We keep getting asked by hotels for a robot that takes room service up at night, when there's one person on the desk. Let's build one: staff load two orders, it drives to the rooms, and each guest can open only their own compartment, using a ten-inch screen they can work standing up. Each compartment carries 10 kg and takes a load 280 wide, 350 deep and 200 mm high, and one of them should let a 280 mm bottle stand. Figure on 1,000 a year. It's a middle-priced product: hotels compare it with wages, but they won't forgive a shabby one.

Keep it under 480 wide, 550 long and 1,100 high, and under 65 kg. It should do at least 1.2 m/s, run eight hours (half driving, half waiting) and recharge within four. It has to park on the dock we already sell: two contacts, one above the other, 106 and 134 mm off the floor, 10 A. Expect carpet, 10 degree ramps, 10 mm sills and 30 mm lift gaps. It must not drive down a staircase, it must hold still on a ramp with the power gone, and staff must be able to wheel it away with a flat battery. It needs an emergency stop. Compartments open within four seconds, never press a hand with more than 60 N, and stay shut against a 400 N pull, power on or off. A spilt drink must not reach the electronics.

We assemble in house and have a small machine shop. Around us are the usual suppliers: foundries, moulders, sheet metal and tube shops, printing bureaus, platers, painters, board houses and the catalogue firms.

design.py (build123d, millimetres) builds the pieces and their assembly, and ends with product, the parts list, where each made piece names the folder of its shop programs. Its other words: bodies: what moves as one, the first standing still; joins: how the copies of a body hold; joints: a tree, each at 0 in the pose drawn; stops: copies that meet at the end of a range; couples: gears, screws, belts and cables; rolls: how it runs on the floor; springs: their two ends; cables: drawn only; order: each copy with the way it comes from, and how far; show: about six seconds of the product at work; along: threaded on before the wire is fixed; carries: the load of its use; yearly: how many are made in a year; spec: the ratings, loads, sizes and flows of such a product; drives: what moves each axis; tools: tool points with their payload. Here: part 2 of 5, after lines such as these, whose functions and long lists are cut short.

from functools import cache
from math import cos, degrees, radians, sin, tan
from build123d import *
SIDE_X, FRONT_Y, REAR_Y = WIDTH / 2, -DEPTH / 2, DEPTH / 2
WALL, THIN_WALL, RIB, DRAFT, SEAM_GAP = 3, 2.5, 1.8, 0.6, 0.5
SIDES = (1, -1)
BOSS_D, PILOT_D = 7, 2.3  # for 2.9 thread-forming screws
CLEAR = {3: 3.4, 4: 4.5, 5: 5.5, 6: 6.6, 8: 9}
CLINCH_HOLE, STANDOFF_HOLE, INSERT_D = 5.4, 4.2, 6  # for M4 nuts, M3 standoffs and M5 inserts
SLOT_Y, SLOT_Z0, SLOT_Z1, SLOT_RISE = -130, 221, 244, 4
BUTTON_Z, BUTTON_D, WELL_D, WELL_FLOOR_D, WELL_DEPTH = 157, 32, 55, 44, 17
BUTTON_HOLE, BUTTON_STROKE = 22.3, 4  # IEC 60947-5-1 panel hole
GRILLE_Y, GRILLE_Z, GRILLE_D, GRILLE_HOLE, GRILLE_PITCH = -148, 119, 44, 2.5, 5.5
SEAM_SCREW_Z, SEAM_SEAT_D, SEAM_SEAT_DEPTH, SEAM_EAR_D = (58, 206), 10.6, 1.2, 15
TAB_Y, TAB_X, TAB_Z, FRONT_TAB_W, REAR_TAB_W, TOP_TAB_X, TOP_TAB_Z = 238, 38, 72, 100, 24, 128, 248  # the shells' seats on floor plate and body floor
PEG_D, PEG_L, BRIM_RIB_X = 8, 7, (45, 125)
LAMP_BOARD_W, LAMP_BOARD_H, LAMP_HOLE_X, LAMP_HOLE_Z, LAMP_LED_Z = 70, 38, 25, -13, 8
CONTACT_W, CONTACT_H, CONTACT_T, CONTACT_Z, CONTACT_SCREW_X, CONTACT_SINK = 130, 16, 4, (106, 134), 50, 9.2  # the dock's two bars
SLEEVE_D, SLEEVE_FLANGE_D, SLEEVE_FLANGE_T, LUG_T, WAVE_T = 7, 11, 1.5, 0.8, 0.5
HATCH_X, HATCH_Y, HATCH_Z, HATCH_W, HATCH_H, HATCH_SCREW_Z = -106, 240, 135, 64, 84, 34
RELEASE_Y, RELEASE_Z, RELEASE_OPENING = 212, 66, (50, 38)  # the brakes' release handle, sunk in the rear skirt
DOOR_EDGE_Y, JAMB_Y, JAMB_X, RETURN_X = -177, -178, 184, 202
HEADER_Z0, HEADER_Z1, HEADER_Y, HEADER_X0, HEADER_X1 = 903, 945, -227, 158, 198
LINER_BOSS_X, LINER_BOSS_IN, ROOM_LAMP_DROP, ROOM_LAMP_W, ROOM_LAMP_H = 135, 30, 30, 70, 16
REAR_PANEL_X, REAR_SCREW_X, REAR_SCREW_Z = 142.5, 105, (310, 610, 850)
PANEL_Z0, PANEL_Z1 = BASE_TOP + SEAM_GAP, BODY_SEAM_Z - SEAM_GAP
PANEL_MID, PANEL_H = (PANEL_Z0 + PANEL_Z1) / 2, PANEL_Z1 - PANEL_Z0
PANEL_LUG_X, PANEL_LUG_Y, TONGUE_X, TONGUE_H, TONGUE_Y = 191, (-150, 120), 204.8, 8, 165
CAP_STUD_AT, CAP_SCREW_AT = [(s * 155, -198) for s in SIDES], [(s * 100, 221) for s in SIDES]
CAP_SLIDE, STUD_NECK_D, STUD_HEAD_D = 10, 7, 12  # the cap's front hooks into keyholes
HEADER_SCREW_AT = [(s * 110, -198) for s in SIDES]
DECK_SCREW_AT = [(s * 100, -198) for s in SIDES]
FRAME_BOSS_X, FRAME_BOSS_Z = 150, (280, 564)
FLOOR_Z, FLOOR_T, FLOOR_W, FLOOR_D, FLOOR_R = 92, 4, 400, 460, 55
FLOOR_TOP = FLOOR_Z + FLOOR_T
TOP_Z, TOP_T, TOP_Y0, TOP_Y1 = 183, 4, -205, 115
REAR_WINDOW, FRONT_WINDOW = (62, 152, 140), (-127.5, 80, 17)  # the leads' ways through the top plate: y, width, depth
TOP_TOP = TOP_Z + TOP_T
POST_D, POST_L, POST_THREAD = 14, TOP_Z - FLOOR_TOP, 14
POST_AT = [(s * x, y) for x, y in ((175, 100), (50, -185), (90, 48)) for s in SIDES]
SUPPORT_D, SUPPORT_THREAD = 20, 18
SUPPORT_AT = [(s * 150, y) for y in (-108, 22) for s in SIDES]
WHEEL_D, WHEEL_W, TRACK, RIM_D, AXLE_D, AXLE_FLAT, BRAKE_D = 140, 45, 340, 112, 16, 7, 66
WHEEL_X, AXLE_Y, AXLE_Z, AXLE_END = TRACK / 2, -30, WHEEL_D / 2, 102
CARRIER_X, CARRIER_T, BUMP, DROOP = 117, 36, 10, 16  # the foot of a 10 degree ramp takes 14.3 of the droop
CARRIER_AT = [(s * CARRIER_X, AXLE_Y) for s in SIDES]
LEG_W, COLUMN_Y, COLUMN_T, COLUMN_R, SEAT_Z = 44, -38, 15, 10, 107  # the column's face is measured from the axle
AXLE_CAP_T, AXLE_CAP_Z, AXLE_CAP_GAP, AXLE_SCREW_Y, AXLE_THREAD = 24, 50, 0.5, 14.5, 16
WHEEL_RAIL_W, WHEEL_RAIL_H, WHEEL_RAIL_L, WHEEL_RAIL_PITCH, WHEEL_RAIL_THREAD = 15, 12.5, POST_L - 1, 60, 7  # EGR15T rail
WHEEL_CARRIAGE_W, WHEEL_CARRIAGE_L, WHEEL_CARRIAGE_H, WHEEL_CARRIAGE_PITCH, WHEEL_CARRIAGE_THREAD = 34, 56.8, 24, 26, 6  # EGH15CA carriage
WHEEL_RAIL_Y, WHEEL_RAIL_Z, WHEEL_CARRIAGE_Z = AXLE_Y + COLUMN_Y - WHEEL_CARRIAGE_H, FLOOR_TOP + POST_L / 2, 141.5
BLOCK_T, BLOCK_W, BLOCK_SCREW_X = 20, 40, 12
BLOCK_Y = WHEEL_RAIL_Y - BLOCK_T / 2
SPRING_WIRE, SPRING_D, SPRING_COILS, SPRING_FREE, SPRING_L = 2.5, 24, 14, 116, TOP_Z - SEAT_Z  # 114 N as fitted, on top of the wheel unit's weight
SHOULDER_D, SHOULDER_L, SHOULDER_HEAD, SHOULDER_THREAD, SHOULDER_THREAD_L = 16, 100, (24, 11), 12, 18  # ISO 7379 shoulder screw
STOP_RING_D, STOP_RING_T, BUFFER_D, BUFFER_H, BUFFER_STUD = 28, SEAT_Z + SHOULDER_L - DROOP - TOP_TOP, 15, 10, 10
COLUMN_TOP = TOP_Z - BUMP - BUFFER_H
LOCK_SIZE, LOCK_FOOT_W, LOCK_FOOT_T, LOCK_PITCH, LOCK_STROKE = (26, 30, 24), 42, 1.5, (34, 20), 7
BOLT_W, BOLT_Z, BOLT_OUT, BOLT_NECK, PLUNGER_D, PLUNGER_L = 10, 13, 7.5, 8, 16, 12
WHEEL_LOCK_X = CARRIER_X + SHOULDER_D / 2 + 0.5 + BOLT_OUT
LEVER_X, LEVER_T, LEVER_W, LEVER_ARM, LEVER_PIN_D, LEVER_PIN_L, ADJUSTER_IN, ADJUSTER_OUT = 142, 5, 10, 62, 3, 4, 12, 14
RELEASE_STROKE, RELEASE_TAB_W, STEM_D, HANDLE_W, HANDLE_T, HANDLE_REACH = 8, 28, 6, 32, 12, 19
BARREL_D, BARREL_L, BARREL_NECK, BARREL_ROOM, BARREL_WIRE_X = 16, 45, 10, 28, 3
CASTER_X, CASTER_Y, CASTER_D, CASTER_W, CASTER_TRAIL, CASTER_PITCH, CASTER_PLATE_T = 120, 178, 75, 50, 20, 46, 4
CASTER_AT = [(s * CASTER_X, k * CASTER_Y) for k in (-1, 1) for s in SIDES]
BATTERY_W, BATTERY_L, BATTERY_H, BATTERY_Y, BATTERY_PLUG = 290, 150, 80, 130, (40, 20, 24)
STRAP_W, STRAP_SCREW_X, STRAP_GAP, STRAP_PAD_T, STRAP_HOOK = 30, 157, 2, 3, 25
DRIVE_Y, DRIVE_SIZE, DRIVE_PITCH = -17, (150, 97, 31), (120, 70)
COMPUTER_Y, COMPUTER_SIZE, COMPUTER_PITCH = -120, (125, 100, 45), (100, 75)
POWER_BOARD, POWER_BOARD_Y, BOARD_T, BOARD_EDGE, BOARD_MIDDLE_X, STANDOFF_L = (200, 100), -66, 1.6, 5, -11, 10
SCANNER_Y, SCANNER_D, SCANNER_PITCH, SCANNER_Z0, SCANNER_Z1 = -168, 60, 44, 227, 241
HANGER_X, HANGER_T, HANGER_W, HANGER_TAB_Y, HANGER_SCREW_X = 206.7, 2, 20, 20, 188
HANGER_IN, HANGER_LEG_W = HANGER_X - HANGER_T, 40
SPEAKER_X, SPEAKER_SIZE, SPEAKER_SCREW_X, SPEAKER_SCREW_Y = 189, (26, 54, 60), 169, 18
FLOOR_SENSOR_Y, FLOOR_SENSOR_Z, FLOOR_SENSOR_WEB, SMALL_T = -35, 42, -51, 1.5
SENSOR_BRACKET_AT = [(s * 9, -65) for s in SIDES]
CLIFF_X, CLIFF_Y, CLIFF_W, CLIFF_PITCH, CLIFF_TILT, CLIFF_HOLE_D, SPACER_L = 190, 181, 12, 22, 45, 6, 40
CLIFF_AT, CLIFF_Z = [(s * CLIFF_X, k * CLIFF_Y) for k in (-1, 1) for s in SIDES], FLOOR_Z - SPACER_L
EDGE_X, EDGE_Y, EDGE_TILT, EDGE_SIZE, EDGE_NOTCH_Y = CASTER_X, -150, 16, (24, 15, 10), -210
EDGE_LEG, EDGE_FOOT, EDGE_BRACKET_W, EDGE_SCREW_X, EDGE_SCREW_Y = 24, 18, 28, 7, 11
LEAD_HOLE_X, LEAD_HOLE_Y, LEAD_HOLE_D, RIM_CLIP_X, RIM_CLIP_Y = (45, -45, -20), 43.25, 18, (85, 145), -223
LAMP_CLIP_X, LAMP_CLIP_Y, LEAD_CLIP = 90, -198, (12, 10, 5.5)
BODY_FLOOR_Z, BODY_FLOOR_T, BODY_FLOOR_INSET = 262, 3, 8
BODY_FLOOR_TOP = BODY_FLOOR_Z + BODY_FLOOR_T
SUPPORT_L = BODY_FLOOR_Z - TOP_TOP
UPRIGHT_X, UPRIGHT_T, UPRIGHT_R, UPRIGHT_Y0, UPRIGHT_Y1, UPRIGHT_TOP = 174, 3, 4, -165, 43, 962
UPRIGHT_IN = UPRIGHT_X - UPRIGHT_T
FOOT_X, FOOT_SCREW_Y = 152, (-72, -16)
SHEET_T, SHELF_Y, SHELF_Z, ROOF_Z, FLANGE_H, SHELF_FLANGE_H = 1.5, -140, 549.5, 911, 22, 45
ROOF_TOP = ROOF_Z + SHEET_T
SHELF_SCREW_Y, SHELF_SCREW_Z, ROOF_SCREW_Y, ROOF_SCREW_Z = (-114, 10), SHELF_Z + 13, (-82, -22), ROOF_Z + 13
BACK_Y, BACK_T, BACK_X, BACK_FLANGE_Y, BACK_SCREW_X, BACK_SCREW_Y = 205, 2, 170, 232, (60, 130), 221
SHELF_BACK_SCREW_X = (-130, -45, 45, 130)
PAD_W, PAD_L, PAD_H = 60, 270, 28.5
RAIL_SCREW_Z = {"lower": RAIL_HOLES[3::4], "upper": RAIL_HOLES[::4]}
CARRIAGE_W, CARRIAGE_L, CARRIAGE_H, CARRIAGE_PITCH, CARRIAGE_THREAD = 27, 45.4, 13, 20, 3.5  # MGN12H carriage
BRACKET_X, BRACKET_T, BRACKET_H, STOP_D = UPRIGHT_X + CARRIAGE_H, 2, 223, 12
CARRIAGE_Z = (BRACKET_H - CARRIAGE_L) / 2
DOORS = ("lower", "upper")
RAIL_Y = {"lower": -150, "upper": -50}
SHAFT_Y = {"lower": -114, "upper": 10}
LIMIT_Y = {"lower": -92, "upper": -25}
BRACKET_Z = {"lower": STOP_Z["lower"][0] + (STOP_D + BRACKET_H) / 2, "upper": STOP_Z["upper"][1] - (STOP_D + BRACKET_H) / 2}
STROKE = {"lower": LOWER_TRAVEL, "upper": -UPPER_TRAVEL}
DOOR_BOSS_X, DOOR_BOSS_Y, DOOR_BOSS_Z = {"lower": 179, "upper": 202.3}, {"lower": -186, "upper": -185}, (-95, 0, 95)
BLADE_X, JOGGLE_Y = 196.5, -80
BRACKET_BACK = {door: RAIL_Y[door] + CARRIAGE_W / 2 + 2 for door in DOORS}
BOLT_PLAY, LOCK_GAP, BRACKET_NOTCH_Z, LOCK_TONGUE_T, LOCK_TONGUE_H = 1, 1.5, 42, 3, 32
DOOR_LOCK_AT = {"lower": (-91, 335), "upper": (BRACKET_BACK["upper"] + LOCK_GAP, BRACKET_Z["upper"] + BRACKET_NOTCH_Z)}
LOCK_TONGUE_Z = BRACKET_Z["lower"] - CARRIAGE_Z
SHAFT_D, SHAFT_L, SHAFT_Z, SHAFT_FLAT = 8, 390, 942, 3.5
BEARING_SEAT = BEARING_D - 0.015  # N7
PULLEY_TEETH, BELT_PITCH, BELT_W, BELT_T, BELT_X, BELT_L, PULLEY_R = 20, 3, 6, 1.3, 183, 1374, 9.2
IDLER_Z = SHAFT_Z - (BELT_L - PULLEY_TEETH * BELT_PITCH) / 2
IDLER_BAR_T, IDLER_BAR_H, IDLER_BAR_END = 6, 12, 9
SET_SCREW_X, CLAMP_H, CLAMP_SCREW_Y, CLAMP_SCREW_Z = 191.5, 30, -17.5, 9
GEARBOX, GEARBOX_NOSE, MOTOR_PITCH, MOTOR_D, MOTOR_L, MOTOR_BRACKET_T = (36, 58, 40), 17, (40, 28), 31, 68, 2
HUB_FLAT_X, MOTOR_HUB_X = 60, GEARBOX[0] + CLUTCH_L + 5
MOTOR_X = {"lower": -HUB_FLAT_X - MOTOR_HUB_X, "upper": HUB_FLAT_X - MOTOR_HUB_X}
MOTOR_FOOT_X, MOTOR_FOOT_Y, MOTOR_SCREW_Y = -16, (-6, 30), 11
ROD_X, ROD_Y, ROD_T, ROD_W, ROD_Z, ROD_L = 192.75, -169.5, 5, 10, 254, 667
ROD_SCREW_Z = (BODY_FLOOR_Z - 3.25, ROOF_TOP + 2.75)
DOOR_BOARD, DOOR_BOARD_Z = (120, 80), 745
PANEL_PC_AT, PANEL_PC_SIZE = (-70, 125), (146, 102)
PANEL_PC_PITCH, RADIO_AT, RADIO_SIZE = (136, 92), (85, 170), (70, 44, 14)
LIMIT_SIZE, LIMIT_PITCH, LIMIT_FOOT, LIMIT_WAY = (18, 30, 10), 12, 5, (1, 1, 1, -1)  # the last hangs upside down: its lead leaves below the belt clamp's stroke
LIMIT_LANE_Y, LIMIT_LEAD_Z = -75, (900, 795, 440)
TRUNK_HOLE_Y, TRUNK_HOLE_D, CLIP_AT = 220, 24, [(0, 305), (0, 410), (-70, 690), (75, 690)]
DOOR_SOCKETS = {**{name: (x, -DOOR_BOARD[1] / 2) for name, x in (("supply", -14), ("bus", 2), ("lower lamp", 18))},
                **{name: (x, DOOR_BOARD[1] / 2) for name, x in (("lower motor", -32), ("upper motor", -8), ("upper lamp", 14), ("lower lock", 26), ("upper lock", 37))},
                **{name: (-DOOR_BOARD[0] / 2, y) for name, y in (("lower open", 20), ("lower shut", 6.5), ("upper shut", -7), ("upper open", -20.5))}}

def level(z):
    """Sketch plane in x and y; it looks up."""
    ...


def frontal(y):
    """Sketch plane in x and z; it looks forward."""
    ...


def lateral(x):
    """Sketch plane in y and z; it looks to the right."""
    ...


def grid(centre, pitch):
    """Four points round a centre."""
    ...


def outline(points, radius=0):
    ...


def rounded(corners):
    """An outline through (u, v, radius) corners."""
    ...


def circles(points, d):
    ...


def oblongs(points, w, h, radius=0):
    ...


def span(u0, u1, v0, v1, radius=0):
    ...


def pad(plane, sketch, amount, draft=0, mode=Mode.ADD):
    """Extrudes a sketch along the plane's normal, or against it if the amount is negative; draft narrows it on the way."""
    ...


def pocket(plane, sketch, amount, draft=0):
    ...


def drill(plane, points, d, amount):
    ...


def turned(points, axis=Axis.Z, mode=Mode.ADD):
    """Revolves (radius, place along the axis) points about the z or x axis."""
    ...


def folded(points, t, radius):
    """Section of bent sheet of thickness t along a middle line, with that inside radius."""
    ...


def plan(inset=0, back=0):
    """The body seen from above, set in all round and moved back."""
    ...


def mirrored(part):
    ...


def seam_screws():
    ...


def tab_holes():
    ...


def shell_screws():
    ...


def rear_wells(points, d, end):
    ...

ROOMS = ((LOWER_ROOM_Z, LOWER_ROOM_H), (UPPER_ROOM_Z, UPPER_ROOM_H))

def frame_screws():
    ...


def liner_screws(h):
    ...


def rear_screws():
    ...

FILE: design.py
def make_rear_panel():
    with BuildPart() as panel:
        pad(frontal(REAR_Y), span(-REAR_PANEL_X, REAR_PANEL_X, PANEL_Z0, PANEL_Z1), WALL)
        pad(frontal(REAR_Y - WALL), oblongs([(0, z) for z in (380, 490, 660)], 240, RIB), 7, 1)
        pad(frontal(REAR_Y - WALL), oblongs([(s * 85, PANEL_MID) for s in SIDES], RIB, PANEL_H - 40), 6, 1)
        add(rear_wells(rear_screws(), 17, BACK_Y + BACK_T))
        add(rear_wells(rear_screws(), 12.5, BACK_Y + BACK_T + THIN_WALL), mode=Mode.SUBTRACT)
        drill(frontal(REAR_Y), rear_screws(), CLEAR[4], REAR_Y - BACK_Y)
        pocket(frontal(REAR_Y), oblongs([(x, z + 7 * k) for x in (-48, 0, 48) for z in (300, 870) for k in range(4)], 40, 3, 3), WALL)
    return panel.part


# Chassis
def caster_studs():
    return [p for at in CASTER_AT for p in grid(at, (CASTER_PITCH, CASTER_PITCH))]


def block_screws():
    return [(x + k * BLOCK_SCREW_X, BLOCK_Y) for x, _ in CARRIER_AT for k in SIDES]


def lock_holes():
    return grid((0, LOCK_SIZE[1] / 2), LOCK_PITCH)


def wheel_lock_screws():
    return [(s * (WHEEL_LOCK_X + back), AXLE_Y + across) for s in SIDES for across, back in lock_holes()]


def strap_screws():
    return [(s * STRAP_SCREW_X, BATTERY_Y) for s in SIDES]


def case_screws():
    return grid((0, DRIVE_Y), DRIVE_PITCH) + grid((0, COMPUTER_Y), COMPUTER_PITCH)


def speaker_screws():
    return grid((0, GRILLE_Y), (2 * SPEAKER_SCREW_X, 2 * SPEAKER_SCREW_Y))


def lead_holes():
    return [(x, LEAD_HOLE_Y) for x in LEAD_HOLE_X]


def cliff_screws():
    return [(x, y + k * CLIFF_PITCH / 2) for x, y in CLIFF_AT for k in SIDES]


def hanger_screws():
    return grid((0, 0), (2 * HANGER_SCREW_X, 2 * HANGER_TAB_Y))


def board_holes(size, centre=(0, 0)):
    return grid(centre, (size[0] - 2 * BOARD_EDGE, size[1] - 2 * BOARD_EDGE))


def power_holes(y=0):
    """Its corners, and a middle pair that takes the push of plugs and fuses."""
    return board_holes(POWER_BOARD, (0, y)) + [(BOARD_MIDDLE_X, y + k * (POWER_BOARD[1] / 2 - BOARD_EDGE)) for k in SIDES]


def shell_tab(way, x, w, t, drop, out=TAB_Y):
    """A tab of a plate that lies on z = 0, bent down so that its outer face is "out" from the middle; way is -1 at the front."""
    y = way * (out - t / 2)
    pad(lateral(x - w / 2), folded([(y - way * 3 * t, t / 2), (y, t / 2), (y, -drop)], t, t), w)


def make_floor_plate():
    top, near, far, drop = level(FLOOR_T), CARRIER_X - CARRIER_T / 2 - 2, WHEEL_D / 2 + 4, FLOOR_Z - TAB_Z + 10
    holes = [(x, z - FLOOR_Z) for x, z in tab_holes()]
    with BuildPart() as plate:
        pad(level(0), oblongs([(0, 0)], FLOOR_W, FLOOR_D, FLOOR_R), FLOOR_T)
        pad(level(0), oblongs([(0, AXLE_Y)], 2 * HANGER_IN - 0.6, WHEEL_D + 80, 4), FLOOR_T)  # backs the seam hangers against a kick
        pocket(top, oblongs([(0, RELEASE_Y + 3 * FLOOR_T)], RELEASE_TAB_W + 2 * FLOOR_T, 12 * FLOOR_T), -FLOOR_T)
        shell_tab(1, 0, RELEASE_TAB_W, FLOOR_T, FLOOR_Z - RELEASE_Z + RELEASE_TAB_W / 2, RELEASE_Y)
        shell_tab(-1, 0, FRONT_TAB_W, FLOOR_T, drop)
        for s in SIDES:
            shell_tab(1, s * TAB_X, REAR_TAB_W, FLOOR_T, drop)
            pocket(top, oblongs([(s * WHEEL_X, AXLE_Y)], WHEEL_W + 6, 2 * far, 6), -FLOOR_T)
            pocket(top, span(s * near, s * WHEEL_X, AXLE_Y + COLUMN_Y - 4, AXLE_Y + far, 4), -FLOOR_T)
        drill(top, POST_AT + block_screws(), CLEAR[6], -FLOOR_T)
        drill(top, caster_studs(), 6, -FLOOR_T)
        drill(top, CLIFF_AT, CLIFF_HOLE_D, -FLOOR_T)
        drill(top, lead_holes(), LEAD_HOLE_D, -FLOOR_T)
        drill(top, case_screws(), CLEAR[4], -FLOOR_T)
        drill(top, strap_screws() + speaker_screws() + SENSOR_BRACKET_AT, 4, -FLOOR_T)
        drill(top, cliff_screws(), 3, -FLOOR_T)
        drill(frontal(-TAB_Y), holes, PEG_D + 0.5, -FLOOR_T)
        drill(frontal(TAB_Y), holes, 4, FLOOR_T)
        drill(frontal(RELEASE_Y), [(0, RELEASE_Z - FLOOR_Z)], BARREL_D + 0.5, FLOOR_T)
    return plate.part


def lead_window(y, w, d, more=0):
    return oblongs([(0, y)], w + 2 * more, d + 2 * more, 6 + more)


def make_top_plate():
    top = level(TOP_T)
    with BuildPart() as plate:
        pad(level(0), span(-FLOOR_W / 2, FLOOR_W / 2, TOP_Y0, TOP_Y1, 25), TOP_T)
        pocket(top, lead_window(*REAR_WINDOW), -TOP_T)
        pocket(top, oblongs([(0, POWER_BOARD_Y)], 140, 66, 12), -TOP_T)
        pocket(top, lead_window(*FRONT_WINDOW), -TOP_T)
        pocket(top, oblongs([(s * 122, -168) for s in SIDES], 100, 44, 12), -TOP_T)
        drill(top, POST_AT + block_screws(), CLEAR[6], -TOP_T)
        drill(top, SUPPORT_AT, CLEAR[8], -TOP_T)
        drill(top, grid((0, SCANNER_Y), (SCANNER_PITCH, SCANNER_PITCH)), CLEAR[3], -TOP_T)
        drill(top, power_holes(POWER_BOARD_Y), STANDOFF_HOLE, -TOP_T)
        drill(top, hanger_screws(), 4, -TOP_T)
        drill(top, CARRIER_AT, SHOULDER_D + 1.5, -TOP_T)
        drill(top, wheel_lock_screws(), 3, -TOP_T)
    return plate.part


def pillar(d, length, thread, depth):
    """A round bar with chamfered ends, tapped in both."""
    r, core, drilled = d / 2, (thread - {6: 1, 8: 1.25}[thread]) / 2, depth + 4
    end = [(0, drilled + core * tan(radians(31))), (core, drilled), (core, depth), (thread / 2, depth), (thread / 2, 0), (r - 0.5, 0), (r, 0.5)]
    with BuildPart() as bar:
        turned(end + [(x, length - z) for x, z in end[::-1]])
    return bar.part


def make_chassis_post():
    return pillar(POST_D, POST_L, 6, POST_THREAD)


def make_body_support():
    return pillar(SUPPORT_D, SUPPORT_L, 8, SUPPORT_THREAD)


def blind_thread(plane, points, thread, pitch, depth):
    """Tapped holes against the plane's normal, drilled three pitches deeper."""
    drill(plane, points, thread, -depth)
    drill(plane, points, thread - pitch, -depth - 3 * pitch)


def wheel_rail_screws(z=0):
    return [(0, z + k * WHEEL_RAIL_PITCH / 2) for k in SIDES]


def carrier_screws(z=0):
    return grid((0, z), (WHEEL_CARRIAGE_PITCH, WHEEL_CARRIAGE_PITCH))


def make_guide_block():
    """Stands between the two plates as a post, with a wheel's rail on its back."""
    screws = [(k * BLOCK_SCREW_X, 0) for k in SIDES]
    with BuildPart() as block:
        pad(level(0), oblongs([(0, 0)], BLOCK_W, BLOCK_T), POST_L)
        drill(frontal(BLOCK_T / 2), wheel_rail_screws(POST_L / 2), CLEAR[5], BLOCK_T)
        for end in (level(POST_L), Plane((0, 0, 0), (1, 0, 0), (0, 0, -1))):
            blind_thread(end, screws, 6, 1, POST_THREAD)
    return block.part


def carrier_corners():
    """The carrier seen from the side, as (y, z, radius) from the axle, clockwise."""
    back, seat, top = COLUMN_Y + COLUMN_T, SEAT_Z - AXLE_Z, COLUMN_TOP - AXLE_Z
    return [(COLUMN_Y, AXLE_FLAT, 8), (COLUMN_Y, top, 1), (back, top, 1), (back, seat, COLUMN_R), (LEG_W / 2, seat, 5), (LEG_W / 2, AXLE_FLAT, 2)]


def make_wheel_carrier():
    """Origin on the axle, on whose flat the foot bears. The spring stands right above it; the column is screwed to the carriage."""
    seat = level(SEAT_Z - AXLE_Z)
    with BuildPart() as carrier:
        pad(lateral(-CARRIER_T / 2), rounded(carrier_corners()), CARRIER_T)
        drill(frontal(COLUMN_Y), carrier_screws(WHEEL_CARRIAGE_Z - AXLE_Z), CLEAR[4], -COLUMN_T)
        blind_thread(Plane((0, 0, AXLE_FLAT), (-1, 0, 0), (0, 0, -1)), [(0, k * AXLE_SCREW_Y) for k in SIDES], 6, 1, AXLE_THREAD)
        blind_thread(level(COLUMN_TOP - AXLE_Z), [(0, COLUMN_Y + COLUMN_T / 2)], 4, 0.7, BUFFER_STUD + 2)
        drill(seat, [(0, 0)], SHOULDER_THREAD, -SHOULDER_THREAD_L - 3)
        drill(seat, [(0, 0)], SHOULDER_THREAD - 1.8, AXLE_Z - SEAT_Z)
    return carrier.part


def cap_corners():
    """The axle cap seen from the side, from the axle, clockwise."""
    low, high, end = AXLE_CAP_Z - AXLE_Z, AXLE_FLAT - AXLE_CAP_GAP, LEVER_ARM + 7
    return [(-LEG_W / 2, low), (-LEG_W / 2, high), (end, high), (end, -high), (LEG_W / 2, low)]


def cap_section():
    with BuildSketch() as section:
        add(outline(cap_corners()))
        with Locations((0, AXLE_D / 2)):
            SlotOverall(2 * AXLE_D, AXLE_D, rotation=90, mode=Mode.SUBTRACT)
    return section.face()


def make_axle_cap():
    """Its tail holds the adjuster of the brake's release cable."""
    side, (_, low), (_, high) = lateral(-AXLE_CAP_T / 2), *cap_corners()[:2]
    with BuildPart() as cap:
        pad(side, cap_section(), AXLE_CAP_T)
        drill(level(high), [(0, k * AXLE_SCREW_Y) for k in SIDES], CLEAR[6], low - high)
        drill(side, [(LEVER_ARM, 0)], 6, AXLE_CAP_T)
    return cap.part


def make_wheel_spring():
    return ring(SPRING_D - 2 * SPRING_WIRE, SPRING_D, SPRING_L)


def make_battery_strap():
    """A hat section over the battery. Its hook holds the battery forward against two chassis posts."""
    t = SMALL_T
    half, crown, hook = BATTERY_W / 2 + 0.5 + t / 2, BATTERY_H + STRAP_GAP + t / 2, BATTERY_L / 2 + 0.3 + t / 2
    line = [(half, crown), (half, t / 2), (STRAP_SCREW_X + 7, t / 2)]
    with BuildPart() as strap:
        pad(frontal(STRAP_W / 2), folded([(-x, z) for x, z in line[::-1]] + line, t, t), STRAP_W)
        pad(lateral(-STRAP_W / 2), folded([(0, crown), (hook, crown), (hook, crown - STRAP_HOOK)], t, t), STRAP_W)
        drill(level(0), [(x, 0) for x, _ in strap_screws()], CLEAR[4], t)
    return strap.part


def make_seam_hanger():
    """Hangs on the top plate's edge and takes the screws in the seam of the base shells."""
    x, bend, tab = HANGER_X - HANGER_T / 2, TOP_TOP - HANGER_T, 8
    with BuildPart() as hanger:
        pad(lateral(HANGER_X), span(-HANGER_W / 2, HANGER_W / 2, SEAM_SCREW_Z[0] - 9, SEAM_SCREW_Z[1] + 9, 3), -HANGER_T)
        pad(lateral(HANGER_X), span(-HANGER_LEG_W / 2, HANGER_LEG_W / 2, SEAM_SCREW_Z[0] - 9, bend - 12, 3), -HANGER_T)
        pad(lateral(HANGER_X), span(-HANGER_TAB_Y - tab, HANGER_TAB_Y + tab, bend - 24, bend - 3), -HANGER_T)
        for k in SIDES:
            pad(frontal(k * HANGER_TAB_Y + tab), folded([(x, bend - 5), (x, TOP_TOP + HANGER_T / 2), (HANGER_SCREW_X - 8, TOP_TOP + HANGER_T / 2)], HANGER_T, HANGER_T), 2 * tab)
        drill(level(TOP_TOP), hanger_screws()[:2], CLEAR[4], HANGER_T)
        drill(lateral(HANGER_X), seam_screws(), CLINCH_HOLE, -HANGER_T)
    return hanger.part


def floor_sensor_screws():
    return [(s * 11, FLOOR_SENSOR_Y) for s in SIDES]


def make_sensor_bracket():
    high, low, web = FLOOR_Z - SMALL_T / 2, FLOOR_SENSOR_Z + SMALL_T / 2, FLOOR_SENSOR_WEB
    with BuildPart() as bracket:
        pad(lateral(-17), folded([(SENSOR_BRACKET_AT[0][1] - 8, high), (web, high), (web, low), (FLOOR_SENSOR_Y + 10, low)], SMALL_T, SMALL_T), 34)
        drill(level(FLOOR_Z), SENSOR_BRACKET_AT, CLEAR[4], -SMALL_T)
        drill(level(FLOOR_SENSOR_Z), floor_sensor_screws(), CLEAR[3], SMALL_T)
    return bracket.part


def edge_seat():
    """The underside of the edge bracket's sloping leg, over the middle of the sensor."""
    return Plane(Rot(EDGE_TILT, 0, 0) * Pos(0, EDGE_SIZE[1] / 2 - EDGE_LEG, -SMALL_T / 2))


def edge_screws(x=0, y=0):
    return [(x + s * EDGE_SCREW_X, y) for s in SIDES]


def edge_foot_screws():
    return [p for s in SIDES for p in edge_screws(s * EDGE_X, EDGE_Y + EDGE_SCREW_Y)]


def make_edge_bracket():
    """Origin in the bend; the foot lies under the body floor."""
    tilt = radians(EDGE_TILT)
    with BuildPart() as bracket:
        pad(lateral(-EDGE_BRACKET_W / 2), folded([(EDGE_FOOT, 0), (0, 0), (-EDGE_LEG * cos(tilt), -EDGE_LEG * sin(tilt))], SMALL_T, SMALL_T), EDGE_BRACKET_W)
        drill(level(-SMALL_T / 2), edge_screws(y=EDGE_SCREW_Y), CLEAR[4], SMALL_T)
        drill(edge_seat(), edge_screws(), CLEAR[3], SMALL_T)
    return bracket.part


def make_charging_bar():
    with BuildPart() as bar:
        pad(level(0), oblongs([(0, 0)], CONTACT_W - 2, CONTACT_H - 1), CONTACT_T)
        with Locations(*[(s * CONTACT_SCREW_X, 0, CONTACT_T) for s in SIDES]):
            CounterSinkHole(CLEAR[4] / 2, CONTACT_SINK / 2, counter_sink_angle=90)
    return bar.part


# Body frame
def foot_screws():
    return [(s * FOOT_X, y) for s in SIDES for y in FOOT_SCREW_Y]


def back_foot_screws():
    return [(s * x, BACK_SCREW_Y) for s in SIDES for x in BACK_SCREW_X]


def back_top_screws():
    return [(s * BACK_SCREW_X[0], BACK_SCREW_Y) for s in SIDES]


def rod_places():
    return [(s * ROD_X, ROD_Y) for s in SIDES]


def panel_screws():
    return [(s * PANEL_LUG_X, y) for s in SIDES for y in PANEL_LUG_Y]


def motor_foot_screws():
    return [(MOTOR_X[door] + MOTOR_FOOT_X, SHAFT_Y[door] + y) for door in DOORS for y in MOTOR_FOOT_Y]


def limit_places():
    return [(LIMIT_Y[door], BRACKET_Z[door] + k * STROKE[door]) for door in DOORS for k in (0, 1)]


def limit_screws():
    return [(y + k * LIMIT_PITCH / 2, z - 8 * way) for (y, z), way in zip(limit_places(), LIMIT_WAY) for k in SIDES]


def door_lock_screws():
    return [(y + back, z + across) for y, z in DOOR_LOCK_AT.values() for across, back in lock_holes()]


def rod_slots():
    return oblongs(rod_places(), ROD_T + 0.4, ROD_W + 0.4)

def make_body_floor():
    """It has no opening over the electrics."""
    t, top = BODY_FLOOR_T, level(BODY_FLOOR_T)
    with BuildPart() as plate:
        pad(level(0), plan(BODY_FLOOR_INSET), t)
        for s in SIDES:
            pocket(top, oblongs([(s * TOP_TAB_X, TAB_Y)], REAR_TAB_W + 2 * t, 6 * t), -t)
            shell_tab(1, s * TOP_TAB_X, REAR_TAB_W, t, BODY_FLOOR_Z - TOP_TAB_Z + 8)
        drill(top, SUPPORT_AT, CLEAR[8], -t)
        drill(top, [(0, TRUNK_HOLE_Y)], TRUNK_HOLE_D, -t)
        drill(top, foot_screws() + back_foot_screws() + edge_foot_screws() + DECK_SCREW_AT, 4, -t)
        drill(frontal(TAB_Y), [(x, z - BODY_FLOOR_Z) for x, z in shell_screws()[2:]], 4, t)
        pocket(top, rod_slots(), -t)
    return plate.part


def upright(screws):
    """Carries two rails, two shaft bearings and two idlers on its outer face, and on further screws the limit sensors or the locks."""
    t, bend, face = UPRIGHT_T, UPRIGHT_T + UPRIGHT_R, lateral(UPRIGHT_X)
    x, y0, y1, z0, neck = UPRIGHT_X - t / 2, UPRIGHT_Y0 + bend, UPRIGHT_Y1 - bend, BODY_FLOOR_TOP + bend, SHAFT_Y["lower"] - 21
    with BuildPart() as plate:
        pad(face, outline([(y0, z0), (y1, z0), (y1, UPRIGHT_TOP), (neck, UPRIGHT_TOP), (neck, ROOF_Z), (y0, ROOF_Z)]), -t)
        pad(frontal(y1 - 2), folded([(x, z0 + 1), (x, BODY_FLOOR_TOP + t / 2), (FOOT_X - 13, BODY_FLOOR_TOP + t / 2)], t, UPRIGHT_R), y1 - y0 - 10)
        for z in FRAME_BOSS_Z:
            pad(level(z - 7), folded([(x, y0 + 1), (x, UPRIGHT_Y0 + t / 2), (FRAME_BOSS_X - 8, UPRIGHT_Y0 + t / 2)], t, UPRIGHT_R), 14)
        for low, high in ((z0 + 6, LIMIT_LEAD_Z[2] - 12), (LIMIT_LEAD_Z[2] + 12, LIMIT_LEAD_Z[1] - 12), (LIMIT_LEAD_Z[1] + 12, LIMIT_LEAD_Z[0] - 12)):
            pad(level(low), folded([(x, y1 - 1), (x, UPRIGHT_Y1 - t / 2), (UPRIGHT_X + 24, UPRIGHT_Y1 - t / 2)], t, UPRIGHT_R), high - low)
        drill(frontal(UPRIGHT_Y0), frame_screws()[:2], 4, -t)
        drill(level(BODY_FLOOR_TOP), foot_screws()[:2], CLEAR[4], t)
        drill(level(BODY_FLOOR_TOP), SUPPORT_AT[::2], CLEAR[8], t)
        drill(face, [(SHAFT_Y[door], SHAFT_Z) for door in DOORS], BEARING_SEAT, -t)
        pocket(face, oblongs([(SHAFT_Y[door], IDLER_Z) for door in DOORS], CLEAR[5], CLEAR[5] + 4, CLEAR[5]), -t)
        drill(face, [(y, SHELF_SCREW_Z) for y in SHELF_SCREW_Y] + [(y, ROOF_SCREW_Z) for y in ROOF_SCREW_Y], CLEAR[4], -t)
        drill(face, [(RAIL_Y[door], z) for door in DOORS for z in RAIL_SCREW_Z[door]] + screws, 3, -t)
    return plate.part


def make_right_upright():
    return upright(limit_screws())


def make_left_upright():
    return mirrored(upright(door_lock_screws()))


def side_flanges(z, y0, y1, height):
    x = UPRIGHT_IN - SHEET_T / 2
    pad(frontal(y1), folded([(-x, z + height), (-x, z + SHEET_T / 2), (x, z + SHEET_T / 2), (x, z + height)], SHEET_T, SHEET_T), y1 - y0)


def make_shelf():
    """Its deep side flanges carry the back frame out from the uprights."""
    y, z = BACK_Y - SHEET_T / 2, SHELF_Z + SHEET_T / 2
    with BuildPart() as shelf:
        side_flanges(SHELF_Z, SHELF_Y, BACK_Y - 2 * SHEET_T, SHELF_FLANGE_H)
        pad(lateral(-160), folded([(y - 10, z), (y, z), (y, SHELF_Z + FLANGE_H)], SHEET_T, SHEET_T), 320)
        for y0, y1 in ((SHELF_Y + 30, -45), (45, 170)):
            pocket(level(SHELF_Z), span(-125, 125, y0, y1, 15), SHEET_T)
        drill(lateral(-UPRIGHT_X), [(y, SHELF_SCREW_Z) for y in SHELF_SCREW_Y], CLINCH_HOLE, 2 * UPRIGHT_X)
        drill(frontal(BACK_Y), [(x, SHELF_SCREW_Z) for x in SHELF_BACK_SCREW_X], CLINCH_HOLE, SHEET_T)
    return shelf.part


def make_roof():
    wide, waist, under = RETURN_X - 2, UPRIGHT_IN - 2 * SHEET_T, level(ROOF_Z)
    half = [(150, HEADER_Y + 8), (172, -200), (172, DOOR_EDGE_Y), (wide, DOOR_EDGE_Y), (wide, SHAFT_Y["lower"] - 23), (waist, SHAFT_Y["lower"] - 23),
            (waist, UPRIGHT_Y1 - 4), (wide, UPRIGHT_Y1 - 4), (wide, 185), (152, BACK_FLANGE_Y), (42, BACK_FLANGE_Y), (42, BACK_Y)]
    with BuildPart() as roof:
        pad(under, outline(half + [(-x, y) for x, y in half[::-1]], 2), SHEET_T)
        side_flanges(ROOF_Z, ROOF_SCREW_Y[0] - 16, ROOF_SCREW_Y[1] + 16, FLANGE_H)
        pocket(under, span(-40, 130, -150, -25, 15), SHEET_T)
        drill(lateral(-UPRIGHT_X), [(y, ROOF_SCREW_Z) for y in ROOF_SCREW_Y], CLINCH_HOLE, 2 * UPRIGHT_X)
        drill(under, panel_screws() + motor_foot_screws() + HEADER_SCREW_AT, CLINCH_HOLE, SHEET_T)
        drill(under, CAP_SCREW_AT, CLEAR[5], SHEET_T)
        pocket(under, rod_slots(), SHEET_T)
        pocket(under, oblongs([(x, y + CAP_SLIDE / 2) for x, y in CAP_STUD_AT], STUD_NECK_D + 0.6, CAP_SLIDE + STUD_NECK_D + 2, STUD_NECK_D), SHEET_T)
        drill(under, [(x, y + CAP_SLIDE) for x, y in CAP_STUD_AT], STUD_HEAD_D + 1.5, SHEET_T)
        drill(under, back_top_screws(), CLEAR[4], SHEET_T)
        drill(under, grid(PANEL_PC_AT, PANEL_PC_PITCH), STANDOFF_HOLE, SHEET_T)
    return roof.part


def room_lamp_z(z, h):
    return z + h / 2 - ROOM_LAMP_DROP - LAMP_LED_Z


def back_liner_screws():
    return [(x, z + dz) for z, h in ROOMS for x, dz in liner_screws(h)]


def make_back_frame():
    t, face = BACK_T, frontal(BACK_Y)
    y, low, high = BACK_Y + t / 2, BODY_FLOOR_TOP + t / 2, ROOF_Z - t / 2
    with BuildPart() as frame:
        pad(face, span(-BACK_X, BACK_X, BODY_FLOOR_TOP + 2 * t, ROOF_Z - 2 * t, 3), -t)
        for s in SIDES:
            pad(lateral(s * (BACK_SCREW_X[0] - 15)), folded([(BACK_FLANGE_Y, low), (y, low), (y, high), (BACK_FLANGE_Y, high)], t, t), s * 100)
        pocket(face, oblongs([(0, room_lamp_z(z, h)) for z, h in ROOMS], LAMP_BOARD_W + 8, LAMP_BOARD_H + 8, 4), -t)
        pocket(face, oblongs([(0, 362), (0, 645)], 160, 66, 12), -t)
        drill(face, back_liner_screws(), 4, -t)
        drill(face, [(x, SHELF_SCREW_Z) for x in SHELF_BACK_SCREW_X], CLEAR[4], -t)
        drill(face, rear_screws(), CLINCH_HOLE, -t)
        drill(face, board_holes(DOOR_BOARD, (0, DOOR_BOARD_Z)), STANDOFF_HOLE, -t)
        drill(level(BODY_FLOOR_TOP), back_foot_screws(), CLEAR[4], t)
        drill(level(ROOF_Z), back_top_screws(), CLINCH_HOLE, -t)
        drill(level(ROOF_Z), CAP_SCREW_AT, CLEAR[5], -t)
    return frame.part


def make_liner_pad():
    with BuildPart() as foam:
        pad(level(0), oblongs([(0, 0)], PAD_L, PAD_W), PAD_H)
    return foam.part


def make_guard_rod():
    """A flat bar, edge on in the door slot between the two brackets, that keeps fingers out. It stands in slots of roof and body floor, between two screw heads."""
    with BuildPart() as rod:
        pad(level(0), oblongs([(0, 0)], ROD_T, ROD_W), ROD_L)
        drill(lateral(-ROD_T / 2), [(0, z - ROD_Z) for z in ROD_SCREW_Z], 3, ROD_T)
    return rod.part


# Door drives
def carriage_screws(door):
    return [p for k in SIDES for p in grid((RAIL_Y[door], k * CARRIAGE_Z), (CARRIAGE_PITCH, CARRIAGE_PITCH))]


def clamp_screws(door):
    return [(SHAFT_Y[door] + CLAMP_SCREW_Y, k * CLAMP_SCREW_Z) for k in SIDES]


def door_bracket(door, line, tongue):
    """The same above and below its middle, so that it fits either side. The tongue takes the belt clamp and passes the limit sensors."""
    back, half = BRACKET_BACK[door], BRACKET_H / 2
    edge = [(FRONT_Y, half), (back, half), (back, CLAMP_H / 2), (tongue, CLAMP_H / 2)]
    with BuildPart() as bracket:
        pad(level(-half), folded([(BRACKET_X + BRACKET_T / 2, tongue + 5), *line], BRACKET_T, BRACKET_T / 2), BRACKET_H)
        pad(lateral(0), outline(edge + [(y, -z) for y, z in edge[::-1]], 2), SIDE_X, mode=Mode.INTERSECT)
        if door == "upper":
            pocket(lateral(0), oblongs([(-130, k * 48) for k in SIDES], 56, 56, 10), SIDE_X)
            pocket(lateral(0), oblongs([(back, k * BRACKET_NOTCH_Z) for k in SIDES], 2 * BOLT_OUT, BOLT_W + 2 * BOLT_PLAY, 0.8), SIDE_X)
        drill(lateral(0), carriage_screws(door), CLEAR[3], SIDE_X)
        pocket(lateral(0), oblongs(clamp_screws(door), CLEAR[3], CLEAR[3] + BELT_PITCH, CLEAR[3]), SIDE_X)  # slots of a tooth's pitch, to time left to right
        drill(frontal(DOOR_BOSS_Y[door]), [(DOOR_BOSS_X[door], z) for z in DOOR_BOSS_Z], 3.2, -BRACKET_T)
    return bracket.part


def make_lower_bracket():
    x, y = BRACKET_X + BRACKET_T / 2, DOOR_BOSS_Y["lower"] + BRACKET_T / 2
    return door_bracket("lower", [(x, y), (DOOR_BOSS_X["lower"] - 6, y)], LIMIT_Y["lower"] + 7)


def make_upper_bracket():
    x, y, step = BLADE_X + BRACKET_T / 2, DOOR_BOSS_Y["upper"] + BRACKET_T / 2, BLADE_X - BRACKET_X
    return door_bracket("upper", [(x - step, JOGGLE_Y + step), (x, JOGGLE_Y), (x, y), (DOOR_BOSS_X["upper"] + 3.5, y)], SHAFT_Y["upper"] - 5)


def make_lock_tongue():
    """Origin on the middle of the lower door's bottom left carriage, under whose screws it lies; the nose reaches under the bolt. The front screws sit in open slots."""
    y, z = DOOR_LOCK_AT["lower"]
    front, half, end, nose = -CARRIAGE_W / 2, LOCK_TONGUE_H / 2, y - LOCK_GAP - RAIL_Y["lower"], z - BOLT_W / 2 - BOLT_PLAY - LOCK_TONGUE_Z
    with BuildPart() as tongue:
        pad(lateral(0), outline([(front, -half), (end, -half), (end, nose), (end - BOLT_W, nose), (half, half), (front, half)], 1), LOCK_TONGUE_T)
        drill(lateral(0), [(CARRIAGE_PITCH / 2, k * CARRIAGE_PITCH / 2) for k in SIDES], CLEAR[3], LOCK_TONGUE_T)
        pocket(lateral(0), oblongs([(-CARRIAGE_PITCH, k * CARRIAGE_PITCH / 2) for k in SIDES], CARRIAGE_PITCH + CLEAR[3], CLEAR[3], CLEAR[3]), LOCK_TONGUE_T)
    return tongue.part


def make_belt_clamp():
    """Origin on the shaft's line, under the bracket. The grooves in the inner jaw take the belt's teeth."""
    height, jaw = CARRIAGE_H - 3, 2.4
    inner, outer = -PULLEY_R, -PULLEY_R - BELT_T
    screws = [(CLAMP_SCREW_Y, k * CLAMP_SCREW_Z) for k in SIDES]
    with BuildPart() as clamp:
        pad(lateral(-height), span(CLAMP_SCREW_Y - 4, inner + jaw + 0.6, -CLAMP_H / 2, CLAMP_H / 2, 1), THIN_WALL)
        seat = lateral(THIN_WALL - height)
        pad(seat, span(inner, inner + jaw + 0.6, 1 - CLAMP_H / 2, CLAMP_H / 2 - 1), height - THIN_WALL, DRAFT)
        pad(seat, span(outer - jaw, outer, 1 - CLAMP_H / 2, CLAMP_H / 2 - 1), height - THIN_WALL, DRAFT)
        pad(seat, circles(screws, 6.5), height - THIN_WALL, DRAFT)
        pocket(lateral(0), circles([(inner + 0.2, k * BELT_PITCH) for k in range(-4, 5)], 1.9), THIN_WALL - height, DRAFT)
        drill(lateral(0), screws, PILOT_D + 0.2, -height)
    return clamp.part


def make_idler_bar():
    """The nut of both idler screws of a side, so that a belt is tensioned from outside with one key."""
    with BuildPart() as bar:
        pad(lateral(0), span(SHAFT_Y["lower"] - IDLER_BAR_END, SHAFT_Y["upper"] + IDLER_BAR_END, -IDLER_BAR_H / 2, IDLER_BAR_H / 2), IDLER_BAR_T)
        drill(lateral(0), [(SHAFT_Y[door], 0) for door in DOORS], 5, IDLER_BAR_T)
    return bar.part


def shaft_flats():
    return [(-SHAFT_L / 2, -SET_SCREW_X + 4), (HUB_FLAT_X - 4, HUB_FLAT_X + 4), (SET_SCREW_X - 4, SHAFT_L / 2)]


def make_cross_shaft():
    r, end = SHAFT_D / 2 - 0.005, SHAFT_L / 2
    with BuildPart() as shaft:
        turned([(0, -end), (r - 0.4, -end), (r, 0.4 - end), (r, end - 0.4), (r - 0.4, end), (0, end)], Axis.X)
        for x0, x1 in shaft_flats():
            pocket(level(SHAFT_FLAT), span(x0, x1, -SHAFT_D, SHAFT_D), SHAFT_D)
    return shaft.part


def make_motor_bracket():
    """Origin on the shaft's line, at the gearbox's face."""
    t, foot = MOTOR_BRACKET_T, ROOF_TOP - SHAFT_Z
    with BuildPart() as bracket:
        pad(frontal(GEARBOX[1] - GEARBOX_NOSE), folded([(-t / 2, GEARBOX[2] / 2 + 1), (-t / 2, foot + t / 2), (MOTOR_FOOT_X - 8, foot + t / 2)], t, t), GEARBOX[1])
        drill(lateral(0), [(0, 0)], 14, -t)
        drill(lateral(0), grid((MOTOR_SCREW_Y, 0), MOTOR_PITCH), CLEAR[4], -t)
        drill(level(foot), [(MOTOR_FOOT_X, y) for y in MOTOR_FOOT_Y], CLEAR[4], t)
    return bracket.part


# Circuit boards
def bare_board(size, holes):
    with BuildPart() as board:
        pad(level(0), oblongs([(0, 0)], *size), BOARD_T)
        drill(level(0), holes, 3.2, BOARD_T)
    return board.part


def make_power_board():
    return bare_board(POWER_BOARD, power_holes())


def make_door_board():
    x, y = DOOR_SOCKETS["supply"]
    with BuildPart() as board:
        add(bare_board(DOOR_BOARD, board_holes(DOOR_BOARD)))
        drill(level(0), [(x, y + 6.6)], 3, BOARD_T)  # for the peg of the right-angle Mini-Fit Jr header
    return board.part


def lamp_holes():
    return [(k * LAMP_HOLE_X, LAMP_HOLE_Z) for k in SIDES]


def make_lamp_board():
    return bare_board((LAMP_BOARD_W, LAMP_BOARD_H), lamp_holes())


# Bought units, drawn by their outsides and mounting faces
def make_hub_stator():
    """Axle, stator and brake magnet of the hub motor; origin in the middle of the wheel, the axle points to -x."""
    end, r, magnet, hub = AXLE_END - WHEEL_X, AXLE_D / 2, CARRIER_X + CARRIER_T / 2 + 1 - WHEEL_X, -WHEEL_W / 2 - 0.5
    with BuildPart() as stator:
        turned([(4.5, end), (r - 0.5, end), (r, end + 0.5), (r, magnet), (BRAKE_D / 2 - 1, magnet), (BRAKE_D / 2, magnet + 1), (BRAKE_D / 2, hub), (r, hub),
                (r, -12), (47, -12), (47, 12), (r, 12), (r, 18), (0, 18), (0, end + 20), (4.5, end + 20)], Axis.X)
        pocket(level(AXLE_FLAT), span(end, magnet, -r, r), r)
        for k in SIDES:
            drill(level(k * BRAKE_D / 2), [(LEVER_X - WHEEL_X, 0)], LEVER_PIN_D + 0.1, -k * (LEVER_PIN_L + 0.1))
    return stator.part


def make_release_lever():
    """The brake's hand release: a yoke on two pins in the magnet. Pulled inboard, it draws the armature off the disc; the brake's springs return it."""
    side, r = lateral(-LEVER_T / 2), BRAKE_D / 2 + 0.5
    with BuildPart() as lever:
        pad(side, circles([(0, 0)], 2 * (r + LEVER_T)), LEVER_T)
        pad(side, span(0, LEVER_ARM + LEVER_W / 2, -LEVER_W / 2, LEVER_W / 2, 3), LEVER_T)
        drill(side, [(0, 0)], 2 * r, LEVER_T)
        drill(side, [(LEVER_ARM, 0)], 2, LEVER_T)
        split(bisect_by=frontal(-LEVER_W / 2), keep=Keep.BOTTOM)
        for k in SIDES:
            pad(level(k * (r + 1)), circles([(0, 0)], LEVER_PIN_D), -k * (LEVER_PIN_L + 1.5))
    return lever.part


def make_hub_rotor():
    w, r, bore = WHEEL_W / 2, RIM_D / 2, AXLE_D / 2 + 0.03
    with BuildPart() as rotor:
        turned([(bore, -w), (18, -w), (22, 2 - w), (r, 2 - w), (r, w - 2), (r - 5, w - 2), (r - 8, w - 4), (20, w - 3), (16, w), (0, w), (0, 18.5), (bore, 18.5),
                (bore, 12.1), (14, 12.1), (14, 15), (47.5, 15), (47.5, -15), (14, -15), (14, -12.1), (bore, -12.1)], Axis.X)
    return rotor.part


def make_tyre():
    w, r = WHEEL_W / 2, WHEEL_D / 2
    with BuildPart() as tyre:
        turned([(RIM_D / 2, -w), (r, -w), (r, w), (RIM_D / 2, w)], Axis.X)
        fillet(tyre.edges().filter_by(GeomType.CIRCLE).group_by(SortBy.RADIUS)[-1], 9)
    return tyre.part


def make_caster_plate():
    """Origin on the floor under the swivel."""
    low = FLOOR_Z - CASTER_PLATE_T
    with BuildPart() as plate:
        pad(level(low), oblongs([(0, 0)], CASTER_PITCH + 14, CASTER_PITCH + 14, 7), CASTER_PLATE_T)
        turned([(0, low), (6, low), (6, low - 5), (10, low - 5), (10, low - 8), (0, low - 8)])
        drill(level(low), grid((0, 0), (CASTER_PITCH, CASTER_PITCH)), CLEAR[6], CASTER_PLATE_T)
    return plate.part


def make_caster_fork():
    low, axle = FLOOR_Z - CASTER_PLATE_T, CASTER_D / 2
    with BuildPart() as fork:
        turned([(6.05, low - 0.05), (24, low - 0.05), (24, low - 8), (20, low - 11), (0, low - 11), (0, low - 8.3), (10.3, low - 8.3), (10.3, low - 4.95), (6.05, low - 4.95)])
        pad(lateral(-9), outline([(-16, low - 10), (20, low - 10), (CASTER_TRAIL + 20, axle + 8), (CASTER_TRAIL + 10, axle - 14), (CASTER_TRAIL - 14, axle - 14)], 4), 18)
        drill(lateral(-9), [(CASTER_TRAIL, axle)], 8.1, 18)
    return fork.part


def make_caster_wheels():
    r, w = CASTER_D / 2, CASTER_W / 2
    half = [(4, 9.2), (r, 9.2), (r, w), (r - 9, w), (r - 11, w - 2), (8, w - 2), (8, w), (0, w)]
    with BuildPart() as wheels:
        turned([(a, -b) for a, b in half[::-1]] + half, Axis.X)
        fillet(wheels.edges().filter_by(GeomType.CIRCLE).group_by(SortBy.RADIUS)[-1], 5)
    return wheels.part


def ring(bore, d, length):
    with BuildPart() as tube:
        turned([(bore / 2, 0), (d / 2, 0), (d / 2, length), (bore / 2, length)])
    return tube.part


def wheel_raceways(d):
    return circles([(k * (WHEEL_RAIL_W / 2 + 0.2), WHEEL_RAIL_H - 4) for k in SIDES], d)


def make_wheel_rail():
    """Origin in the middle of its back, from which it is tapped; y points out."""
    low = level(-WHEEL_RAIL_L / 2)
    with BuildPart() as rail:
        pad(low, span(-WHEEL_RAIL_W / 2, WHEEL_RAIL_W / 2, 0, WHEEL_RAIL_H), WHEEL_RAIL_L)
        pocket(low, wheel_raceways(3), WHEEL_RAIL_L)
        drill(frontal(0), wheel_rail_screws(), 5, -WHEEL_RAIL_THREAD)
    return rail.part


def make_wheel_carriage():
    low = level(-WHEEL_CARRIAGE_L / 2)
    with BuildPart() as carriage:
        pad(low, span(-WHEEL_CARRIAGE_W / 2, WHEEL_CARRIAGE_W / 2, 4.5, WHEEL_CARRIAGE_H), WHEEL_CARRIAGE_L)
        pocket(low, span(-WHEEL_RAIL_W / 2 - 0.1, WHEEL_RAIL_W / 2 + 0.1, 0, WHEEL_RAIL_H + 0.3), WHEEL_CARRIAGE_L)
        pad(low, wheel_raceways(2.94), WHEEL_CARRIAGE_L)
        drill(frontal(WHEEL_CARRIAGE_H), carrier_screws(), 4, WHEEL_CARRIAGE_THREAD)
    return carriage.part


def make_shoulder_screw():
    """Origin on the spring's seat. It guides the spring, and its head ends the wheel's droop."""
    (head, high), r, core = SHOULDER_HEAD, SHOULDER_D / 2, SHOULDER_THREAD / 2
    top = SHOULDER_L + high
    with BuildPart() as screw:
        turned([(0, -SHOULDER_THREAD_L), (core - 1, -SHOULDER_THREAD_L), (core, 1 - SHOULDER_THREAD_L), (core, 0), (r, 0), (r, SHOULDER_L), (head / 2, SHOULDER_L), (head / 2, top - 1), (head / 2 - 1, top), (0, top)])
        with BuildSketch(level(top)):
            RegularPolygon(4, 6, major_radius=False)
        extrude(amount=-6, mode=Mode.SUBTRACT)
    return screw.part


def make_stop_ring():
    return ring(SHOULDER_D + 1, STOP_RING_D, STOP_RING_T)


def make_lock_case():
    """Origin on its seat, under the face that the bolt leaves toward -y."""
    w, length, h = LOCK_SIZE
    with BuildPart() as case:
        pad(level(0), oblongs([(0, length / 2)], LOCK_FOOT_W, length, 2), LOCK_FOOT_T)
        pad(level(0), oblongs([(0, length / 2)], w, length), h)
        pocket(frontal(0), oblongs([(0, BOLT_Z)], BOLT_W + 0.2, BOLT_W + 0.2), -BOLT_NECK)
        drill(frontal(BOLT_NECK), [(0, BOLT_Z)], PLUNGER_D + 0.2, -PLUNGER_L - LOCK_STROKE)
        drill(level(0), lock_holes(), CLEAR[3], LOCK_FOOT_T)
    return case.part


def make_lock_bolt():
    with BuildPart() as bolt:
        pad(frontal(BOLT_NECK), oblongs([(0, BOLT_Z)], BOLT_W, BOLT_W), BOLT_NECK + BOLT_OUT)
        chamfer(bolt.faces().sort_by(Axis.Y)[0].edges(), 0.5)
        pad(frontal(BOLT_NECK), circles([(0, BOLT_Z)], PLUNGER_D), -PLUNGER_L)
    return bolt.part


def make_cable_adjuster():
    """Origin under its lock nut; the cable's sheath ends in the head."""
    with BuildPart() as adjuster:
        turned([(0, -ADJUSTER_IN), (3, -ADJUSTER_IN), (3, 6), (4.5, 6), (4.5, ADJUSTER_OUT), (0, ADJUSTER_OUT)])
        with BuildSketch():
            RegularPolygon(5, 6, major_radius=False)
        extrude(amount=3)
        drill(level(-ADJUSTER_IN), [(0, 0)], 2.5, ADJUSTER_IN + ADJUSTER_OUT)
    return adjuster.part


def make_release_barrel():
    """Origin under its flange; z points to the rear."""
    r, bore, room = BARREL_D / 2, STEM_D / 2 + 0.05, STEM_D / 2 + 2.1
    with BuildPart() as barrel:
        turned([(0, -BARREL_L), (r, -BARREL_L), (r, 0), (r + 3, 0), (r + 3, 3), (bore, 3), (bore, -BARREL_NECK), (room, -BARREL_NECK), (room, -BARREL_ROOM), (0, -BARREL_ROOM)])
        drill(level(-BARREL_L), [(s * BARREL_WIRE_X, 0) for s in SIDES], 2, BARREL_L - BARREL_ROOM)
    return barrel.part


def make_release_handle():
    r, collar = STEM_D / 2, -BARREL_NECK - RELEASE_STROKE
    with BuildPart() as handle:
        pad(level(HANDLE_REACH), oblongs([(0, 0)], HANDLE_W, HANDLE_T, HANDLE_T), HANDLE_T)
        fillet(handle.edges().filter_by(Plane.XY), 2.5)
        turned([(0, -BARREL_ROOM), (r + 2, -BARREL_ROOM), (r + 2, collar), (r, collar), (r, HANDLE_REACH), (0, HANDLE_REACH)])
    return handle.part


def make_bar_sleeve():
    """Origin on the charging bar's back. It is a little longer than the wall is thick, so that no plastic lies between screw head and nut."""
    neck = WALL + 0.05
    with BuildPart() as sleeve:
        turned([(2.15, 0), (SLEEVE_D / 2, 0), (SLEEVE_D / 2, neck), (SLEEVE_FLANGE_D / 2, neck), (SLEEVE_FLANGE_D / 2, WALL + SLEEVE_FLANGE_T), (2.15, WALL + SLEEVE_FLANGE_T)])
    return sleeve.part


def make_buffer():
    with BuildPart() as buffer:
        turned([(0, -BUFFER_STUD), (2, -BUFFER_STUD), (2, 0), (BUFFER_D / 2, 0), (BUFFER_D / 2, BUFFER_H - 1), (BUFFER_D / 2 - 1, BUFFER_H), (0, BUFFER_H)])
    return buffer.part


def grommet(d, t, wall=2.5):
    with BuildPart() as rubber:
        turned([(d / 2 - wall, -1.5), (d / 2 - 0.2, -1.5), (d / 2 + 0.9, 0), (d / 2, 0), (d / 2, t), (d / 2 + 2, t), (d / 2 + 2, t + 1.5), (d / 2 - wall, t + 1.5)])
    return rubber.part


def make_lead_grommet():
    return grommet(LEAD_HOLE_D, FLOOR_T)


def make_cliff_grommet():
    return grommet(CLIFF_HOLE_D, FLOOR_T, 1.5)


def make_trunk_grommet():
    return grommet(TRUNK_HOLE_D, BODY_FLOOR_T)


def edge_trim(window):
    with BuildPart() as trim:
        for z, more, height in ((-1, 0.8, 1), (0, 0, TOP_T), (TOP_T, 2.5, 1.2)):
            pad(level(z), lead_window(*window, more), height)
        pocket(level(-1), lead_window(*window, -1.5), 2 * TOP_T)
        split(bisect_by=frontal(TOP_Y1), keep=Keep.TOP)
    return trim.part


def make_rear_trim():
    return edge_trim(REAR_WINDOW)


def make_front_trim():
    return edge_trim(FRONT_WINDOW)


def make_cable_clip():
    with BuildPart() as clip:
        pad(level(0), oblongs([(0, 0)], 26, 16, 2), 2)
        pad(frontal(3), span(-13, 13, 0, 22, 2), 6)
        pocket(frontal(3), span(-11.5, 11.5, 2, 20.5, 1), 6)
    return clip.part


def make_lead_clip():
    """The leads run along y."""
    w, length, h = LEAD_CLIP
    with BuildPart() as clip:
        pad(frontal(length / 2), span(-w / 2, w / 2, 0, h, 0.5), length)
        pocket(frontal(length / 2), span(1 - w / 2, w / 2 - 1, 1, h - 1, 0.5), length)
    return clip.part


def make_battery_pad():
    with BuildPart() as foam:
        pad(level(0), oblongs([(0, 0)], BATTERY_W - 20, STRAP_W - 5), -STRAP_PAD_T)
    return foam.part


def make_battery():
    """Its plug and its breaker face the hatch."""
    w, d, h = BATTERY_PLUG
    back, z = frontal(BATTERY_L / 2), HATCH_Z - FLOOR_TOP
    with BuildPart() as battery:
        pad(level(0), oblongs([(0, 0)], BATTERY_W, BATTERY_L), BATTERY_H)
        fillet(battery.edges(), 4)
        pad(back, oblongs([(HATCH_X, z + h / 2)], w, h, 3), -d)
        pad(back, circles([(HATCH_X, z - 14)], 12), -10)
    return battery.part


def finned_case(size, pitch):
    """A case with sockets in the rear half of its top and fins in the front half; tapped M4 from below."""
    w, d, h = size
    with BuildPart() as case:
        pad(level(0), oblongs([(0, 0)], w, d, 3), h)
        pocket(level(h), oblongs([(8 * k, -d / 2) for k in range(-int(w / 18), int(w / 18) + 1)], 4.5, d), -8)
        drill(level(0), grid((0, 0), pitch), 4, 8)
    return case.part


def make_servo_drive():
    return finned_case(DRIVE_SIZE, DRIVE_PITCH)


def make_computer():
    return finned_case(COMPUTER_SIZE, COMPUTER_PITCH)


def make_scanner_base():
    collar = SLOT_Z0 + 3 - TOP_TOP
    with BuildPart() as base:
        pad(level(0), oblongs([(0, 0)], SCANNER_D - 2, SCANNER_D - 2, 6), collar - 9)
        turned([(0, collar - 9), (SCANNER_D / 2 + 1, collar - 9), (SCANNER_D / 2 + 1, collar), (6.05, collar), (6.05, collar - 4), (9.1, collar - 4), (9.1, collar - 8.1), (0, collar - 8.1)])
        drill(level(0), grid((0, 0), (SCANNER_PITCH, SCANNER_PITCH)), 3, 7)
    return base.part


def make_scanner_head():
    collar, low, high, r = SLOT_Z0 + 3 - TOP_TOP, SCANNER_Z0 - TOP_TOP, SCANNER_Z1 - TOP_TOP, SCANNER_D / 2
    with BuildPart() as head:
        turned([(0, collar - 8), (9, collar - 8), (9, collar - 4.1), (6, collar - 4.1), (6, collar + 0.3), (r - 6, collar + 0.3), (r - 6, low), (r, low), (r, high - 1), (r - 1, high), (0, high)])
        drill(frontal(3 - r), [(s * 7, (low + high) / 2) for s in SIDES], 8, 4)
    return head.part

def make_stop_switch():
    """Origin on the well's floor; z points out of it."""
    with BuildPart() as switch:
        turned([(0, -18), (11, -18), (11, 0), (14.5, 0), (14.5, 3), (7.05, 3), (7.05, -5), (9.1, -5), (9.1, -8 - BUTTON_STROKE), (0, -8 - BUTTON_STROKE)])
    return switch.part


def make_stop_button():
    low, r = 3 + BUTTON_STROKE + 0.5, BUTTON_D / 2
    with BuildPart() as button:
        turned([(0, -8), (9, -8), (9, -5), (7, -5), (7, low), (r, low), (r, low + 9), (0, low + 9)])
        fillet(button.edges().sort_by(Axis.Z)[-1], 3)
    return button.part


def make_stop_contacts():
    with BuildPart() as block:
        pad(level(-WALL), circles([(0, 0)], 30), -8)
        pad(level(-WALL - 8), oblongs([(0, 0)], 30, 36, 3), -28)
        drill(level(-WALL), [(0, 0)], 22, -17)
    return block.part
